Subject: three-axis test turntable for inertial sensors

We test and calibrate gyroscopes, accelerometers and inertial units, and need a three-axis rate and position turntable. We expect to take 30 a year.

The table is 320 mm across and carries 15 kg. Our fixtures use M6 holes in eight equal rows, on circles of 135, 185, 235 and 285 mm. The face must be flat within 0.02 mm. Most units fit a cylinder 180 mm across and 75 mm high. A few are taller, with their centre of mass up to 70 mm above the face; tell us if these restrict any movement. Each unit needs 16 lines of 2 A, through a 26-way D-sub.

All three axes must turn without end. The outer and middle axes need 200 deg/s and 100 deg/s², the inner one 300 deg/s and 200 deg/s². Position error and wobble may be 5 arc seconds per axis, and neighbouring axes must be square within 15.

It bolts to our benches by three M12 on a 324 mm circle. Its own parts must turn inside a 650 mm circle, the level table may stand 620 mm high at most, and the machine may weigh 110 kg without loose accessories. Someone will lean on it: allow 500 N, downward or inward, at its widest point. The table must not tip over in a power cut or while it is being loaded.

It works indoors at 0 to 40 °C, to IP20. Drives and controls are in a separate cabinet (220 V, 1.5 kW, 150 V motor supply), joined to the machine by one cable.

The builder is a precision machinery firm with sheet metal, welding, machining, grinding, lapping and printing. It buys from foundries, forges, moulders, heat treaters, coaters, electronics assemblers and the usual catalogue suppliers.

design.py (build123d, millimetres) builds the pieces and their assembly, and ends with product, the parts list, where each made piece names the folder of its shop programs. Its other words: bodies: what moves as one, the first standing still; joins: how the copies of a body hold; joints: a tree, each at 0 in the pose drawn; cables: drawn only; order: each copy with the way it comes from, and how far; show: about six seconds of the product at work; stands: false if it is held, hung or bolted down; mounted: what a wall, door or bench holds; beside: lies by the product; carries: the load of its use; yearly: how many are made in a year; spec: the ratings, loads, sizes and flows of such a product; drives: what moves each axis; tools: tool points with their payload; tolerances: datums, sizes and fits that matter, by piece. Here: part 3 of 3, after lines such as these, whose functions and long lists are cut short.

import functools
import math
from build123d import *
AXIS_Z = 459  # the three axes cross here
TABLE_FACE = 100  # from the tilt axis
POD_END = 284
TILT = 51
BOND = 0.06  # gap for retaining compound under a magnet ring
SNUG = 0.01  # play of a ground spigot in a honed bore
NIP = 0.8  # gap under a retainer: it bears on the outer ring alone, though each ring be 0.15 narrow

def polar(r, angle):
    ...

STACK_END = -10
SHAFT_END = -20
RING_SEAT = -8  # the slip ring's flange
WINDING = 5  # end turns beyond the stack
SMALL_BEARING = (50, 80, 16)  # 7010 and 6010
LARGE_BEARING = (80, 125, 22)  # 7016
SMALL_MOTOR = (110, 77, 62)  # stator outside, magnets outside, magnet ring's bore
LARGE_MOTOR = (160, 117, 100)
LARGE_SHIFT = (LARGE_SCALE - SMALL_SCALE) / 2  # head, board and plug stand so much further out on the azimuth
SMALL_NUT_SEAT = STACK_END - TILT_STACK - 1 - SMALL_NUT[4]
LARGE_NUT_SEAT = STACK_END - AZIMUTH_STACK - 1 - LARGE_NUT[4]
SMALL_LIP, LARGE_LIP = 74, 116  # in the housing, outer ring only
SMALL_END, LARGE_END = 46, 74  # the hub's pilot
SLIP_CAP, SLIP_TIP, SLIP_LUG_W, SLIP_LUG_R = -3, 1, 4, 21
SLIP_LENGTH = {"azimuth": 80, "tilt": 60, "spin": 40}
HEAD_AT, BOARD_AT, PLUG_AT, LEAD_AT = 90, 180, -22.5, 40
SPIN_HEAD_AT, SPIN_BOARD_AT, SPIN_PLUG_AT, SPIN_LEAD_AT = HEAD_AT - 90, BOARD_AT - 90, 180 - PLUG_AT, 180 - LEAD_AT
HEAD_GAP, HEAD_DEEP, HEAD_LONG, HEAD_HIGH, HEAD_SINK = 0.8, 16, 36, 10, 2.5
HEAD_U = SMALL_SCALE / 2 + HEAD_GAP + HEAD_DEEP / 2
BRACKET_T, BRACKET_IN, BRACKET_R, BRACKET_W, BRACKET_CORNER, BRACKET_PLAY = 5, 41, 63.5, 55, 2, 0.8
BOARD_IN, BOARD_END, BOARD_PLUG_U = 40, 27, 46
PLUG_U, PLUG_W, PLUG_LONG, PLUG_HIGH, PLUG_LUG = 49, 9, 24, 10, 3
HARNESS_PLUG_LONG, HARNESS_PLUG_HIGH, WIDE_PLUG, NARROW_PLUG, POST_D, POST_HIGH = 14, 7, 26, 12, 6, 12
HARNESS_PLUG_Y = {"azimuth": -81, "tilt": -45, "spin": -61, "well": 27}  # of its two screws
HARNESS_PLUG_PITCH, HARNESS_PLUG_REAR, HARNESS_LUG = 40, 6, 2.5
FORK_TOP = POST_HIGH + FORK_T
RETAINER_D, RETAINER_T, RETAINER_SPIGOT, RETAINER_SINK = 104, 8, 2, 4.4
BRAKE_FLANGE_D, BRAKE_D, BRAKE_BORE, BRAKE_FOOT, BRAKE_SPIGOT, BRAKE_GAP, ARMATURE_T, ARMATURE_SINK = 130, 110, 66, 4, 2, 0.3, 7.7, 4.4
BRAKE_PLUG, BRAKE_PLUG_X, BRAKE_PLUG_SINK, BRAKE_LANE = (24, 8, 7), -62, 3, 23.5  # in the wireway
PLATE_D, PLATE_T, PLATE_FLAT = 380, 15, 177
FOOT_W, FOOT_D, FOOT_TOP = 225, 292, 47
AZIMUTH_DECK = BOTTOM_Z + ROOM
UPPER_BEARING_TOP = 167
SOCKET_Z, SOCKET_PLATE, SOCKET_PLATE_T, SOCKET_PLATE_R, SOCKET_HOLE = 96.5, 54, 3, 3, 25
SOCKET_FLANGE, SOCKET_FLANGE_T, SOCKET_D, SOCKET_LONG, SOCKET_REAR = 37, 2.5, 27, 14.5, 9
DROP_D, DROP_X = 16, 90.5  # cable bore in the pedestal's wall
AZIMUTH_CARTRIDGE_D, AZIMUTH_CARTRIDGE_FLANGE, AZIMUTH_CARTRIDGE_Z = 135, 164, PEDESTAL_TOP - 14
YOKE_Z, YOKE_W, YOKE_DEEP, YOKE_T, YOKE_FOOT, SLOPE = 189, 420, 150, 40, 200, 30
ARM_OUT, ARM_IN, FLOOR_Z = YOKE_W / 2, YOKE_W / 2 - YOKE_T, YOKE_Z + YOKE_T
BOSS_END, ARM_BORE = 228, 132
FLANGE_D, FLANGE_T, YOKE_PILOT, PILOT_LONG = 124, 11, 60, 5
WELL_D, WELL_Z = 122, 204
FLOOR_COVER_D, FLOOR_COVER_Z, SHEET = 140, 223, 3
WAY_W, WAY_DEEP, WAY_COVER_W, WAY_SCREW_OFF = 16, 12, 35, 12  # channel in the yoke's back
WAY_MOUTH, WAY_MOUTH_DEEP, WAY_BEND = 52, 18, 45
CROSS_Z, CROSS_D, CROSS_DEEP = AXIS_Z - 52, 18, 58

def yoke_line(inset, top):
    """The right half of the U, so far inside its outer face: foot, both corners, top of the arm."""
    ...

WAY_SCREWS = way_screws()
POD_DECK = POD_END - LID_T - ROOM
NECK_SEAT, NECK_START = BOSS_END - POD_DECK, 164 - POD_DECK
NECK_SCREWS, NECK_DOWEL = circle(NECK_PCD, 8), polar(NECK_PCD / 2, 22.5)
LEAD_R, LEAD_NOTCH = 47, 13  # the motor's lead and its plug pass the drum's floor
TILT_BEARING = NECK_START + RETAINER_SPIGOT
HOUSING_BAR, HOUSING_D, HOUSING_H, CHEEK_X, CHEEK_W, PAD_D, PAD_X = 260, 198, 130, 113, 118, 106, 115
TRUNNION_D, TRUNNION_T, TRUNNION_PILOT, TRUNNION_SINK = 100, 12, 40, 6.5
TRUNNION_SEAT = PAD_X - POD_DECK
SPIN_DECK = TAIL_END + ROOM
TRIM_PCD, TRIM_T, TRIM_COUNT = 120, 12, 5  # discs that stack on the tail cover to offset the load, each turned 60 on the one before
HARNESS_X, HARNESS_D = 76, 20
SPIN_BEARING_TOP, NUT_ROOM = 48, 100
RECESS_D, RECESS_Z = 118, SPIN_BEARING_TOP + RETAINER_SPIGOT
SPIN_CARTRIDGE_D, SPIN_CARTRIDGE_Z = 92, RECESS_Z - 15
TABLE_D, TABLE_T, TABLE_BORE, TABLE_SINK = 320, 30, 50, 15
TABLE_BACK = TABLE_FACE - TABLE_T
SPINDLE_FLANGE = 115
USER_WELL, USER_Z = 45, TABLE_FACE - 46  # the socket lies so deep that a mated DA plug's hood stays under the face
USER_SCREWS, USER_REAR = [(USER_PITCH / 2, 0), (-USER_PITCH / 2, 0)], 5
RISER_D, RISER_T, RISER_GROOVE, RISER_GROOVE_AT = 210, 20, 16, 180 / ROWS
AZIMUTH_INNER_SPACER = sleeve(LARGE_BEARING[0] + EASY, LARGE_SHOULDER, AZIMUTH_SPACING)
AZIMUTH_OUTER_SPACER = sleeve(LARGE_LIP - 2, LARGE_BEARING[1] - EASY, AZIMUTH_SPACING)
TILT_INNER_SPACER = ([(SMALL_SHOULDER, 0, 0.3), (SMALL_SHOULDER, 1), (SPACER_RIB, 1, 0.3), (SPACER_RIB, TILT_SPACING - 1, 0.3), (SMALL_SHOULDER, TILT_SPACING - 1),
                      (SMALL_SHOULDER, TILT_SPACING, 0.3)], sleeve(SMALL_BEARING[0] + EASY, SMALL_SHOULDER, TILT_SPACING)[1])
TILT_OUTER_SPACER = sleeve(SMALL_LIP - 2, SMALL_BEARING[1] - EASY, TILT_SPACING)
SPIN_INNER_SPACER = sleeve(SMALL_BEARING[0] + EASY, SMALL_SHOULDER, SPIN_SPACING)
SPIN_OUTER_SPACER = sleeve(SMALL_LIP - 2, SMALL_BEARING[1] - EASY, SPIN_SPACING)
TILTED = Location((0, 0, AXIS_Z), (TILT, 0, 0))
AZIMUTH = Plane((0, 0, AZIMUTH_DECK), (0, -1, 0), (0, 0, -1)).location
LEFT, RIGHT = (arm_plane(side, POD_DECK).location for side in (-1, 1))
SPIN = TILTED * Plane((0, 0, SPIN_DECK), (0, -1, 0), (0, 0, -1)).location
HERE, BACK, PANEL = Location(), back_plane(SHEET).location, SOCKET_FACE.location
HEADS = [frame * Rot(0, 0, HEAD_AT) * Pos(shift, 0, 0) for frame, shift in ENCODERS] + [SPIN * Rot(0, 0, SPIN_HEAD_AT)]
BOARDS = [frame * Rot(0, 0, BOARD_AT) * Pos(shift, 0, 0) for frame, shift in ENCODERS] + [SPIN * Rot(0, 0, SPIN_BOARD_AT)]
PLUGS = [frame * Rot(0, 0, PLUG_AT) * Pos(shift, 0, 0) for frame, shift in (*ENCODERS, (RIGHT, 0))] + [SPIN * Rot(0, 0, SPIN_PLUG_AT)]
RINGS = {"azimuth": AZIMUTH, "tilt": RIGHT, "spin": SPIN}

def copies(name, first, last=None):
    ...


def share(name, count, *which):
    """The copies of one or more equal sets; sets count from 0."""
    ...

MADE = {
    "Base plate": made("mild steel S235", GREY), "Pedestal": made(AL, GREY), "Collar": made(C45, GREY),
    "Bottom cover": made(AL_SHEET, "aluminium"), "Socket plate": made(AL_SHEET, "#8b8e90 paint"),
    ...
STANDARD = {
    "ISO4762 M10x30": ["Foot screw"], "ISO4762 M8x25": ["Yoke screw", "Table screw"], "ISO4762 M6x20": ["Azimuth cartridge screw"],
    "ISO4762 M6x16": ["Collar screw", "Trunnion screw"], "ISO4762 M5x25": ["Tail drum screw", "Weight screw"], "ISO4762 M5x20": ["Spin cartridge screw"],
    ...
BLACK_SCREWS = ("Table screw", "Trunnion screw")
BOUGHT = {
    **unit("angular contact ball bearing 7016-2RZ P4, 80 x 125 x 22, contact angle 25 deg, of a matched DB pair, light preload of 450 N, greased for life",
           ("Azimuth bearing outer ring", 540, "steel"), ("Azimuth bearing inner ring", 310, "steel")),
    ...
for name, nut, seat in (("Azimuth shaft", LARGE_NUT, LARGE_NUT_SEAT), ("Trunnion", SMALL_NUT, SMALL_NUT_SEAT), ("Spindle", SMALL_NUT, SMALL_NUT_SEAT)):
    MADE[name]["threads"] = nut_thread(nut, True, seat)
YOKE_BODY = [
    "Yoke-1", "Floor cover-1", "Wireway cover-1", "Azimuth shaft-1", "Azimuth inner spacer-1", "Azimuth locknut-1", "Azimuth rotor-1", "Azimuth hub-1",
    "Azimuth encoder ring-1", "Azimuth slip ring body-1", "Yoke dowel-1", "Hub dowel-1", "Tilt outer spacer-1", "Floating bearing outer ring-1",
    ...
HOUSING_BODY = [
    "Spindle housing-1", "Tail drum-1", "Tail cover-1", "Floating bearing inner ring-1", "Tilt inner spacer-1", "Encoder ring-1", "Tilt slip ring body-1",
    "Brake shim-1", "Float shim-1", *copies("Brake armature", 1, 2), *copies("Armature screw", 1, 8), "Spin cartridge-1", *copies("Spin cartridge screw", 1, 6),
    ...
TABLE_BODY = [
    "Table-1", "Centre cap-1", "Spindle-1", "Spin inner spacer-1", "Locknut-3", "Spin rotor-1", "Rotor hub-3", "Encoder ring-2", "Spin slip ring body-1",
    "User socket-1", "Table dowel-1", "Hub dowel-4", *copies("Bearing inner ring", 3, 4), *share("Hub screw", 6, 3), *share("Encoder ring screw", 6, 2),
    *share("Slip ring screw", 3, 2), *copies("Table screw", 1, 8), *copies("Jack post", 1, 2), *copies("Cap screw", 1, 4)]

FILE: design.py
STORED_COPIES = ["Riser plate-1", *copies("Trim weight", 1, TRIM_COUNT), *copies("Trim screw", 1, 3 * TRIM_COUNT)]

NORMAL = [0, -math.sin(math.radians(TILT)), math.cos(math.radians(TILT))]
TAILWARD = [-c for c in NORMAL]
UP, DOWN, EAST, WEST, REAR = [0, 0, 1], [0, 0, -1], [1, 0, 0], [-1, 0, 0], [0, 1, 0]


# ---------------------------------------------------------------- order of assembly
def put(way, travel, *steps):
    return [{"put": [step] if isinstance(step, str) else step, "from": way, "travel": travel} for step in steps]


def group(name, first, *steps):
    return [{"group": name, "steps": [{"put": [first]}, *[step for some in steps for step in some]]}]


def bearing(name, k):
    return [f"{name} outer ring-{k}", f"{name} inner ring-{k}"]


def motor(way, k, nut, stator, hub_copy, rotor):
    """Locknut, stator, and the hub with its magnets, for drive k."""
    # The hub slides in on a mandrel in the shaft's bore, which keeps its magnets off the stator
    return [*put(way, 90, nut, stator, f"Hub dowel-{k + 1}"), *group(f"rotor {k + 1}", hub_copy, put([-c for c in way], 50, rotor)),
            *put(way, 90, f"@rotor {k + 1}", share("Hub screw", 6, k))]


def encoder(way, k, ring, bracket_screws, board_screws):
    return put(way, 50, ring, share("Encoder ring screw", 6, k), f"Head bracket-{k + 1}", bracket_screws, f"Encoder read head-{k + 1}", share("Read head screw", 2, k),
               share("Board spacer", 2, k), f"Junction board-{k + 1}", board_screws)


def slip_ring(way, k, axis):
    """The slip ring, its fork, and the plug of its leads."""
    return [*put(way, 130, [f"{axis} slip ring body-1", f"{axis} slip ring shaft-1"], share("Slip ring screw", 3, k)),
            *put(way, 50, share("Plug post", 2, k), f"{axis} fork-1", ("Harness plug-1", "Harness plug-2", "Tail plug-1")[k], share("Post screw", 2, k))]


def plug(way, k):
    return put(way, 50, f"Motor plug-{k + 1}", f"Plug screw-{k + 1}")


ORDER = [
    {"put": ["Pedestal-1"]},
    *put(UP, 150, "Azimuth cartridge-1", copies("Azimuth cartridge screw", 1, 8), bearing("Azimuth bearing", 1), "Azimuth outer spacer-1", "Azimuth inner spacer-1",
         bearing("Azimuth bearing", 2), "Collar-1", copies("Collar screw", 1, 8), "Azimuth shaft-1"),
    *motor(DOWN, 0, "Azimuth locknut-1", "Azimuth stator-1", "Azimuth hub-1", "Azimuth rotor-1"),
    *encoder(DOWN, 0, "Azimuth encoder ring-1", share("Bracket screw", 2, 0), share("Board screw", 2, 0)), *plug(DOWN, 0),
    *put(EAST, 30, "Socket plate-1", copies("Socket plate screw", 1, 4), "Main socket-1", copies("Socket screw", 1, 4)),
    *slip_ring(DOWN, 0, "Azimuth"), *put(DOWN, 50, "Bottom cover-1", copies("Bottom cover screw", 1, 6)),
    *put(DOWN, 50, copies("Foot dowel", 1, 2), "Base plate-1", copies("Foot screw", 1, 4)),
    *put(UP, 60, "Yoke dowel-1", "Yoke-1", copies("Yoke screw", 1, 8), "Harness plug-3", copies("Well plug screw", 1, 2)),
    *group("spin unit", "Spindle housing-1",
           put(NORMAL, 170, "Spin cartridge-1", copies("Spin cartridge screw", 1, 6), bearing("Bearing", 3), "Spin outer spacer-1", "Spin inner spacer-1",
               bearing("Bearing", 4), "Bearing retainer-1", share("Retainer screw", 6, 2), "Spindle-1"),
           put(TAILWARD, 70, "Tail drum-1", copies("Tail drum screw", 1, 6)),
           motor(TAILWARD, 3, "Locknut-3", "Spin stator-1", "Rotor hub-3", "Spin rotor-1"),
           encoder(TAILWARD, 2, "Encoder ring-2", share("Bracket screw", 2, 1), share("Board screw", 2, 1)), plug(TAILWARD, 3),
           put(TAILWARD, 50, copies("Balance weight", 1, 2), copies("Weight screw", 1, 4)),
           slip_ring(TAILWARD, 2, "Spin"),
           put(NORMAL, 40, "User socket-1", copies("Jack post", 1, 2), "Table dowel-1"),
           put(WEST, 30, "Trunnion dowel-1"), put(EAST, 30, "Trunnion dowel-2")),
    *put(UP, 260, "@spin unit"),  # it rests on a fixture until both cartridges are in
    *put(WEST, 150, "Trunnion-1", share("Trunnion screw", 8, 0), "Brake shim-1", "Brake armature-1", copies("Armature screw", 1, 4), "Neck dowel-1"),
    *put(EAST, 150, "Trunnion-2", share("Trunnion screw", 8, 1), "Float shim-1", "Brake armature-2", copies("Armature screw", 5, 8), "Float spacer-2", "Neck dowel-2"),
    *group("locating cartridge", "Pod neck-1",
           put(EAST, 60, bearing("Bearing", 1), "Tilt outer spacer-1", "Tilt inner spacer-1", bearing("Bearing", 2), "Brake flange-1", share("Retainer screw", 6, 0),
               "Brake magnet-1", copies("Brake screw", 1, 6))),
    *put(WEST, 130, "@locating cartridge", share("Neck screw", 8, 0)),
    *group("floating cartridge", "Pod neck-2", put(WEST, 60, bearing("Floating bearing", 1), "Brake flange-2", share("Retainer screw", 6, 1),
               "Brake magnet-2", copies("Brake screw", 7, 12))),
    *put(EAST, 130, "@floating cartridge", share("Neck screw", 8, 1), "Float spacer-1"),
    *put(REAR, 30, "Brake plug-1", "Brake plug screw-1"),  # the yoke's harness is drawn in now, with its plugs on, while the cable slots are still open to the stators' seats; the right brake's contacts go into the shell of the well's plug
    *motor(WEST, 1, "Locknut-1", "Tilt stator-1", "Rotor hub-1", "Tilt rotor-1"), *motor(EAST, 2, "Locknut-2", "Tilt stator-2", "Rotor hub-2", "Tilt rotor-2"),
    *put(WEST, 50, "Pod drum-1", copies("Drum screw", 1, 3)),
    *encoder(WEST, 1, "Encoder ring-1", copies("Pod bracket screw", 1, 2), copies("Pod board screw", 1, 2)), *plug(WEST, 1),
    *put(WEST, 30, "Pod lid-1", share("Lid screw", 8, 0), copies("Blanking screw", 1, 2)),
    *put(EAST, 50, "Pod drum-2", copies("Drum screw", 4, 10)), *plug(EAST, 2), *slip_ring(EAST, 1, "Tilt"),
    *put(EAST, 30, "Pod lid-2", share("Lid screw", 8, 1), copies("Blanking screw", 3, 4)),
    *put(TAILWARD, 50, "Tail cover-1", copies("Tail cover screw", 1, 6)),  # only now, since the leads of ring 2 are plugged in under it
    *put(UP, 30, "Floor cover-1", copies("Floor cover screw", 1, 4)), *put(REAR, 30, "Wireway cover-1", copies("Wireway screw", 1, len(WAY_SCREWS))),
    *put(NORMAL, 60, "Table-1", copies("Table screw", 1, 8), "Centre cap-1", copies("Cap screw", 1, 4)),
    *put(UP, 30, "Riser plate-1", *[step for k in range(TRIM_COUNT) for step in (f"Trim weight-{k + 1}", share("Trim screw", 3, k))]),
]

# ---------------------------------------------------------------- harness
def spots(frame, *corners):
    """Corners (x, y, z) of a cable's way, with a radius where it bends wider than it must."""
    return [((frame * Pos(*corner[:3])).position, corner[3] if len(corner) > 3 else 0) for corner in corners]


def cable(body, kind, *parts):
    (d, finish), corners = kind, [corner for part in parts for corner in part]
    ways = [(b[0] - a[0]).normalized() for a, b in zip(corners, corners[1:])]
    marks = [(corners[0][0], ways[0])]
    for (point, radius), before, after in zip(corners[1:], ways, ways[1:]):
        run = max(radius, BEND * d) * math.tan(math.radians(before.get_angle(after)) / 2)
        marks += [(point - before * run, before), (point + after * run, after)]
    marks.append((corners[-1][0], ways[-1]))
    marks = [mark for mark, then in zip(marks, [*marks[1:], None]) if not then or mark is marks[0] or (then[0] - mark[0]).length > 0.1]
    return {"d": d, "finish": finish, "through": [[body, [round(c, 2) for c in point], [round(c, 3) for c in way]] for point, way in marks]}


BEND, LOW_RUN, HIGH_RUN = 3.05, 7.5, FORK_TOP + HARNESS_PLUG_HIGH / 2
POWER, SIGNAL = "black rubber", "dark grey rubber"
# Screened bundles of thin-wall PTFE wire: (diameter, finish)
POWER_TRUNK = (5, POWER)  # 9 phases and earth in AWG 22 (1.1 over the insulation), brake and PTC pairs in AWG 26 (0.8)
MOTOR_CABLE = (3.5, POWER)  # 3 phases and earth, and the PTC pair
BRAKE_CABLE = (2.5, POWER)
USER_CABLE = (4.5, SIGNAL)  # 16 lines in AWG 26
HEAD_TRUNK = (3.5, SIGNAL)  # 5 pairs in AWG 28 (0.7)
HEAD_CABLE = (3, SIGNAL)  # 3 pairs
POWER_X, HEAD_X, USER_X = 4.3, -0.2, -4.4  # side by side, on a slip ring's cap and its fork
PLUG_FRONT = HARNESS_PLUG_REAR + HARNESS_PLUG_LONG


def to_harness_plug(name, x, y):
    return spots(RINGS[name], (x, y, HIGH_RUN), (x, HARNESS_PLUG_Y[name] + HARNESS_PLUG_REAR, HIGH_RUN))


def ring_lead(body, name, kind, x):
    """From a harness plug along the fork and down to the slip ring's shaft."""
    return cable(body, kind, spots(RINGS[name], (x, HARNESS_PLUG_Y[name] + PLUG_FRONT, HIGH_RUN), (x, 0, HIGH_RUN), (x, 0, SLIP_TIP)))


def well_lead(kind, x):
    """From ring 1 up the azimuth shaft to the plug in the yoke's well."""
    run = WELL_Z + HARNESS_PLUG_HIGH / 2
    return cable("yoke", kind, spots(HERE, (x, 0, AZIMUTH_DECK - RING_SEAT + SLIP_LENGTH["azimuth"]), (x, 0, run), (x, HARNESS_PLUG_Y["well"] + HARNESS_PLUG_REAR, run)))


def to_plug(frame, k, x, y, *by, side=1):
    return spots(frame, (x, y, LOW_RUN), *[(*p, LOW_RUN) for p in by]) + spots(PLUGS[k], (PLUG_U, -side * 26, LOW_RUN), (PLUG_U, -side * PLUG_LONG / 2, LOW_RUN))


def to_board(frame, k, x, y, *by):
    return spots(frame, (x, y, LOW_RUN), *[(*p, LOW_RUN) for p in by]) + spots(BOARDS[k], (BOARD_PLUG_U, 38, LOW_RUN), (BOARD_PLUG_U, BOARD_END, LOW_RUN))


def motor_lead(body, frame, k, shift=0, angle=LEAD_AT, side=1):
    x, y = polar(LEAD_R + shift, angle)
    return cable(body, MOTOR_CABLE, spots(PLUGS[k], (PLUG_U, side * PLUG_LONG / 2, LOW_RUN), (PLUG_U, side * 23, LOW_RUN)),
                 spots(frame, (x, y, LOW_RUN), (x, y, STACK_END + WINDING)))


def head_lead(body, k):
    return cable(body, HEAD_CABLE, spots(BOARDS[k], (BOARD_PLUG_U, -BOARD_END, LOW_RUN), (BOARD_PLUG_U, -38, LOW_RUN)),
                 spots(HEADS[k], (HEAD_U, 31, BRACKET_T + HEAD_HIGH / 2), (HEAD_U, HEAD_LONG / 2, BRACKET_T + HEAD_HIGH / 2)))


def from_socket(x, y, z):
    """From the back of the main socket to the top of the bore in the pedestal's wall."""
    return spots(HERE, (FOOT_W / 2 + SOCKET_PLATE_T - SOCKET_REAR, y, SOCKET_Z + z), (DROP_X + x, y, SOCKET_Z + z))


def from_the_well(x, inset, lap=0):
    """From the plug in the well into a lane of the wireway; a cable with a lap lies so far behind the others."""
    return spots(HERE, (x, HARNESS_PLUG_Y["well"] + PLUG_FRONT, WELL_RUN - lap), (x, WAY_RUN + lap, YOKE_Z + inset))


def up_the_arm(side, inset, lap=0):
    """Along the wireway and through the cross hole into the cartridge's groove."""
    _, low, high, top = yoke_line(inset, CROSS_Z + lap)
    return spots(HERE, *[(side * a, WAY_RUN + lap, b, WAY_BEND + YOKE_T / 2 - inset) for a, b in (low, high)],
                 (side * top[0], WAY_RUN + lap, CROSS_Z + lap), (side * top[0], 32, CROSS_Z + lap))


def to_the_pod(side, start, inset, x):
    """From the well to the slot beside the stator."""
    return from_the_well(start, inset) + up_the_arm(side, inset) + spots(RIGHT if side > 0 else LEFT, (x, SLOT_RUN, ARM_OUT - inset - POD_DECK))


def brake_plug_end(side):
    return spots(HERE, (BRAKE_PLUG_X + side * BRAKE_PLUG[0] / 2, WAY_RUN, YOKE_Z + BRAKE_LANE))


def down_the_housing(x, y, z):
    """From ring 2 through the trunnion, to the top of the housing's bore."""
    return spots(TILTED, (POD_DECK + RING_SEAT - SLIP_LENGTH["tilt"], -x, z), (-y, -x, z))


SLOT_RUN, WELL_RUN, WAY_RUN, BRAKE_RUN = -57.8, WELL_Z + 4.7, YOKE_DEEP / 2 - (SHEET + WAY_DEEP) / 2, -54
FLOAT_LANE, FLOAT_LAP, FLOAT_RUN = 21.1, 3, -52.7  # the right brake's cable lies on the spin head's, under the wireway's cover
TRUNKS = ((POWER_TRUNK, POWER_X), (HEAD_TRUNK, HEAD_X), (USER_CABLE, USER_X))
SPIN_CABLES = ((MOTOR_CABLE, POWER_X, 7.2, 17.6), (HEAD_CABLE, HEAD_X, 3.7, 21.1), (USER_CABLE, USER_X, -0.6, 25.2))  # place on ring 2 and on the well's plug, lane
CABLES = [
    *[cable("base", kind, from_socket(0, -x, -2), to_harness_plug("azimuth", x, -DROP_X)) for kind, x in TRUNKS],
    *[ring_lead("base", "azimuth", kind, x) for kind, x in TRUNKS], *[well_lead(kind, x) for kind, x in TRUNKS],
    cable("base", MOTOR_CABLE, from_socket(-5, -2, 3), to_plug(AZIMUTH, 0, 2, 5 - DROP_X, (28, -89))), motor_lead("base", AZIMUTH, 0, LARGE_SHIFT),
    cable("base", HEAD_CABLE, from_socket(-5, 2, 3), to_board(AZIMUTH, 0, -2, 5 - DROP_X, (-28, -89))), head_lead("base", 0),
    *[cable("yoke", kind, to_the_pod(1, start, lane, x), to_harness_plug("tilt", x, SLOT_RUN)) for kind, x, start, lane in SPIN_CABLES],
    *[ring_lead("yoke", "tilt", kind, x) for kind, x, _, _ in SPIN_CABLES],
    cable("yoke", MOTOR_CABLE, to_the_pod(1, 11, 13.9, 8.5), to_plug(RIGHT, 2, 8.5, SLOT_RUN)), motor_lead("yoke", RIGHT, 2),
    cable("yoke", MOTOR_CABLE, to_the_pod(-1, -7.6, 17.3, 8), to_plug(LEFT, 1, 8, SLOT_RUN)), motor_lead("yoke", LEFT, 1),
    cable("yoke", HEAD_CABLE, to_the_pod(-1, -11.1, 13.7, -8), to_board(LEFT, 1, -8, SLOT_RUN)), head_lead("yoke", 1),
    cable("yoke", BRAKE_CABLE, from_the_well(-4.4, BRAKE_LANE), brake_plug_end(1)),
    cable("yoke", BRAKE_CABLE, brake_plug_end(-1), up_the_arm(-1, BRAKE_LANE),
          spots(LEFT, (0, BRAKE_RUN, ARM_OUT - BRAKE_LANE - POD_DECK), (0, BRAKE_RUN, NECK_START - RETAINER_T))),
    cable("yoke", BRAKE_CABLE, from_the_well(-4.4, FLOAT_LANE, FLOAT_LAP), up_the_arm(1, FLOAT_LANE, FLOAT_LAP),
          spots(RIGHT, (0, FLOAT_RUN, ARM_OUT - FLOAT_LANE - POD_DECK), (0, FLOAT_RUN, NECK_START + NIP - RETAINER_T))),
    cable("housing", USER_CABLE, down_the_housing(0, 2.5 - HARNESS_X, 2.5), to_harness_plug("spin", 0, 2.5 - HARNESS_X)), ring_lead("housing", "spin", USER_CABLE, 0),
    cable("housing", MOTOR_CABLE, down_the_housing(-4.5, -HARNESS_X, -2), to_plug(SPIN, 3, -4.5, -HARNESS_X, (-29, -68), side=-1)),
    motor_lead("housing", SPIN, 3, angle=SPIN_LEAD_AT, side=-1),
    # The spin head's cable runs between the motor plug and a balance weight, and is laced to the plug's holder
    cable("housing", HEAD_CABLE, down_the_housing(0, -5 - HARNESS_X, -2.5), to_board(SPIN, 2, 0, -5 - HARNESS_X, (-33, -75), (-46, -44), (-63, -18), (-63, 18))),
    head_lead("housing", 2),
    cable("table", USER_CABLE, spots(SPIN, (0, 0, RING_SEAT - SLIP_LENGTH["spin"])), spots(TILTED, (0, 0, USER_Z - USER_REAR))),
]


# ---------------------------------------------------------------- what the maker holds closer than usual
def held(face, register, *features, planes=()):
    """Datums A and B, then round features: (point on the axis, diameter, fit, position); planes: (point, plus or minus)."""
    return {"general": "ISO 2768-mK", "datums": [face, register],
            "features": [*[{"at": point, "d": d, "size": size, "position": position, "ra": 0.8} for point, d, size, position in features],
                         *[{"at": point, "place": place, "ra": 0.8} for point, place in planes]]}


def journal(seat, flange, bearing, nut_seat, shoulder_end, *features, planes=()):
    middle = [0, 0, nut_seat - bearing[2] / 2]
    return held([0, flange / 2 - 2, seat], middle, (middle, bearing[0], "js5", 0.01), *features, planes=[([0, bearing[0] / 2 + 2, shoulder_end], 0.01), *planes])


def paired(rows):
    """A spacer's length."""
    (outside, _, _), (bore, long, _) = rows[0][0], rows[1][1]
    return held([(outside + bore) / 4, 0, 0], [0, 0, long / 2], planes=[([(outside + bore) / 4, 0, long], 0.005)])


def hub_seat(end, motor):
    pilot = [0, 0, SHAFT_END - 5]
    return held([*polar(end / 2 - 1, 15), SHAFT_END], pilot, (pilot, end, "H7", 0.025), ([0, 0, STACK_END - 5], motor[2] - BOND, "js7", 0.03))


UPPER_SEAT, TILT_SEAT, MIDDLE = [0, 0, UPPER_BEARING_TOP - 20], [0, 0, TILT_BEARING + 5], [0, 0, 0]
TOLERANCES = {
    "Pedestal": held([0, FOOT_W / 2 - 1, PLATE_T], UPPER_SEAT, (UPPER_SEAT, AZIMUTH_CARTRIDGE_D, "H8", 0.03)),
    "Azimuth cartridge": held([*polar(AZIMUTH_CARTRIDGE_FLANGE / 2 - 2, 10), AZIMUTH_CARTRIDGE_Z], UPPER_SEAT, (UPPER_SEAT, LARGE_BEARING[1], "H6", 0.01)),
    "Spin cartridge": held([RECESS_D / 2 - 3, 0, SPIN_CARTRIDGE_Z], MIDDLE, (MIDDLE, SMALL_BEARING[1], "H6", 0.01)),
    "Yoke": held([FLANGE_D / 2 + 10, 0, YOKE_Z], [0, 0, YOKE_Z + PILOT_LONG], ([0, 0, YOKE_Z + PILOT_LONG], YOKE_PILOT, "H7", 0.05),
                 *[([side * ARM_OUT, 0, AXIS_Z], ARM_BORE, "H6", 0.02) for side in (1, -1)],
                 planes=[([side * BOSS_END, side * NECK_DOWEL[0], AXIS_Z - NECK_DOWEL[1]], 0.01) for side in (1, -1)]),
    "Pod neck": held([*polar(YOKE_DEEP / 2 - 2, -22.5), NECK_SEAT], TILT_SEAT, (TILT_SEAT, SMALL_BEARING[1], "H6", 0.01),
                     ([0, 0, NECK_SEAT - 10], ARM_BORE - SNUG, "h5", 0.01), planes=[([SMALL_LIP / 2 + 1, 0, SMALL_NUT_SEAT], 0.03)]),
    "Brake flange": held([SMALL_LIP / 2 + 1, 0, -RETAINER_SPIGOT], MIDDLE, planes=[([*polar(BRAKE_D / 2, 30), RETAINER_T], 0.05)]),
    "Spindle housing": held([RECESS_D / 2 - 3, 0, SPIN_CARTRIDGE_Z], [0, 0, SPIN_CARTRIDGE_Z - 5], ([0, 0, SPIN_CARTRIDGE_Z - 5], SPIN_CARTRIDGE_D, "H8", 0.02),
                            *[([side * (PAD_X - PILOT_LONG / 2), 0, 0], TRUNNION_PILOT, "H6", 0.015) for side in (1, -1)],
                            planes=[([side * PAD_X, 0, PAD_D / 2 - 3], 0.01) for side in (1, -1)]),
    "Azimuth shaft": journal(AZIMUTH_DECK - YOKE_Z, FLANGE_D, LARGE_BEARING, LARGE_NUT_SEAT, AZIMUTH_DECK - UPPER_BEARING_TOP),
    "Trunnion": journal(TRUNNION_SEAT, TRUNNION_D, SMALL_BEARING, SMALL_NUT_SEAT, TILT_BEARING, ([0, 0, TRUNNION_SEAT - PILOT_LONG / 2], TRUNNION_PILOT - SNUG, "h5", 0.01),
                        planes=[([0, TRUNNION_D / 2 - 2, TRUNNION_SEAT + TRUNNION_T], 0.05)]),
    "Spindle": journal(SPIN_DECK - TABLE_BACK, SPINDLE_FLANGE, SMALL_BEARING, SMALL_NUT_SEAT, SPIN_DECK - SPIN_BEARING_TOP),
    "Table": held([*polar(TABLE_D / 3, 22.5), 0], [0, 0, PILOT_LONG], ([0, 0, PILOT_LONG], TABLE_BORE, "H7", 0.02), planes=[([*polar(TABLE_D / 3, 22.5), TABLE_T], 0.005)]),
    "Riser plate": held([*polar(RISER_D / 3, 67.5), 0], [0, 0, RISER_T - 2], planes=[([*polar(RISER_D / 3, 67.5), RISER_T], 0.01)]),
    "Azimuth hub": hub_seat(LARGE_END, LARGE_MOTOR), "Rotor hub": hub_seat(SMALL_END, SMALL_MOTOR),
    "Azimuth inner spacer": paired(AZIMUTH_INNER_SPACER), "Azimuth outer spacer": paired(AZIMUTH_OUTER_SPACER),
    "Tilt inner spacer": paired(TILT_INNER_SPACER), "Tilt outer spacer": paired(TILT_OUTER_SPACER),
    "Spin inner spacer": paired(SPIN_INNER_SPACER), "Spin outer spacer": paired(SPIN_OUTER_SPACER),
}

product = {
    "name": "Three-axis rate and position turntable",
    "yearly": 30,
    "pieces": {**{name: {"folder": name.lower().replace(" ", "_"), **piece} for name, piece in MADE.items()}, **BOUGHT,
               **{name: {"bought": part, "finish": "blackened steel" if name in BLACK_SCREWS else "steel"} for part, names in STANDARD.items() for name in names}},
    "bodies": {"base": ["Base plate-1"], "yoke": YOKE_BODY, "housing": HOUSING_BODY, "table": TABLE_BODY},
    "joins": [
        ["Azimuth stator-1", "Pedestal-1", "glue"], ["Azimuth rotor-1", "Azimuth hub-1", "glue"], ["Spin stator-1", "Tail drum-1", "glue"], ["Spin rotor-1", "Rotor hub-3", "glue"],
        *[[f"Tilt stator-{k}", f"Pod neck-{k}", "glue"] for k in (1, 2)], *[[f"Tilt rotor-{k}", f"Rotor hub-{k}", "glue"] for k in (1, 2)],
        *[[f"Foot dowel-{k}", "Pedestal-1", "press"] for k in (1, 2)], *[[f"Trunnion dowel-{k}", "Spindle housing-1", "press"] for k in (1, 2)],
        *[[f"Neck dowel-{k}", "Yoke-1", "press"] for k in (1, 2)], ["Yoke dowel-1", "Azimuth shaft-1", "press"], ["Table dowel-1", "Spindle-1", "press"],
        *[[f"Hub dowel-{k + 1}", copy, "press"] for k, copy in enumerate(("Azimuth shaft-1", "Trunnion-1", "Trunnion-2", "Spindle-1"))]],
    "joints": [
        {"name": "azimuth", "type": "hinge", "on": "base", "moves": "yoke", "at": [0, 0, UPPER_BEARING_TOP], "axis": UP},
        {"name": "tilt", "type": "hinge", "on": "yoke", "moves": "housing", "at": [0, 0, AXIS_Z], "axis": EAST},
        {"name": "spin", "type": "hinge", "on": "housing", "moves": "table", "at": [0, 0, AXIS_Z], "axis": NORMAL}],
    "drives": [
        {"joint": "azimuth", "by": ["Azimuth stator-1", "Azimuth rotor-1"], "rated": 9, "peak": 25, "speed": 200},
        # Two motors of 7 and 21 N m drive the tilt, one in each pod, on the same housing; "by" has room for the left one only
        {"joint": "tilt", "by": ["Tilt stator-1", "Tilt rotor-1"], "rated": 14, "peak": 42, "speed": 200, "brake": True},
        {"joint": "spin", "by": ["Spin stator-1", "Spin rotor-1"], "rated": 2.5, "peak": 7.5, "speed": 300}],
    # Empty, the tail outweighs the table by 3.8 N m, and one to five trim weights on the tail cover add 3.6, 7.5, 11.8, 16.4 and 21.3. A load is trimmed to 2.5 N m
    # or less, with the brakes on: 15 kg centred 12, 35 and 70 above the face take three, four and five weights. The brakes hold any of these untrimmed.
    # The weights pass the yoke by 20; for a load that reaches over 225 from the tilt axis, the controller limits the tilt
    "tools": [{"on": "Table-1", "at": [0, TABLE_FACE * NORMAL[1], AXIS_Z + TABLE_FACE * NORMAL[2]], "payload_kg": 15}],
    # Rails, all fused in the control cabinet (220 V, 1.5 kW) and fed through the main socket.
    #   150 V bus, 10 A peak: four three-phase servo drives.   24 V, 1.8 A: the two brakes, in parallel.   5 V, 0.75 A: three encoders.
    #   Earth: to each stator, and through the rings to the shells of the harness plugs and the user socket, whose screws bond the four links.
    # The stop button halts the axes by their motors; then a safety relay drops the 24 V and the bus. The brakes also close on a trip or a power cut, and for loading.
    # Azimuth motor, 4 A peak: drive 1, socket > motor plug 1.                  Azimuth head: BiSS input 1, socket > junction board 1.
    # Tilt motors, 5 A peak each: drives 2 and 3, ring 1 > motor plugs 2, 3.    Tilt head: BiSS input 2, ring 1 > junction board 2.
    # Spin motor, 3 A peak: drive 4, rings 1 and 2 > motor plug 4.              Spin head: BiSS input 3, rings 1 and 2 > junction board 3.
    # Brakes: the safety relay's output, ring 1 > the well's plug > left brake plug, and right brake.                    The PTCs of all four motors: one loop to a thermistor relay, which trips the stop.
    # 16 user lines, 2 A each: rings 1, 2 and 3 > user socket. The centre cap keeps dust off it, and is left off when a load is wired. There are no fans.
    # Motor, encoder and user bundles are screened apart; the last two screens have their own contact and way throughout, and meet earth in the cabinet only.
    # Ring 1 has 14 ways for power, 11 for encoders and 17 for the user. A tilt phase and earth take two contacts each of a harness plug: 49 of its 51, and 53 of the socket's 55. In the well the right brake takes the last two.
    # The slip rings' leads are drawn in before their crimp contacts go into their shells
    "cables": CABLES,
    "order": ORDER,
    "tolerances": TOLERANCES,
    "show": [
        {"move": {"tilt": -TILT}, "seconds": 0.8}, {"move": {"spin": 360}, "seconds": 1.3, "steady": True},
        {"move": {"tilt": 90 - TILT, "azimuth": 180}, "seconds": 1.4}, {"move": {"tilt": 360, "azimuth": 360, "spin": 720}, "seconds": 2.6}],
    "stands": False, "mounted": ["Base plate-1"],  # bolted to a bench by three M12
    "beside": STORED_COPIES,
    "carries": [{"on": ["Table-1"], "newtons": 150}],
    "spec": {"grams": 95000, "size": [2 * POD_END, None, None], "ip": 20, "celsius": [0, 40],
             "volts": 150, "watts": 1500,  # the watts are the most that the cabinet draws from the mains
             "loads": [{"on": "Pod drum-2", "newtons": 500, "way": way, "at": [POD_END - 15, 0, AXIS_Z]} for way in (DOWN, WEST)]},  # someone leans on a pod
}
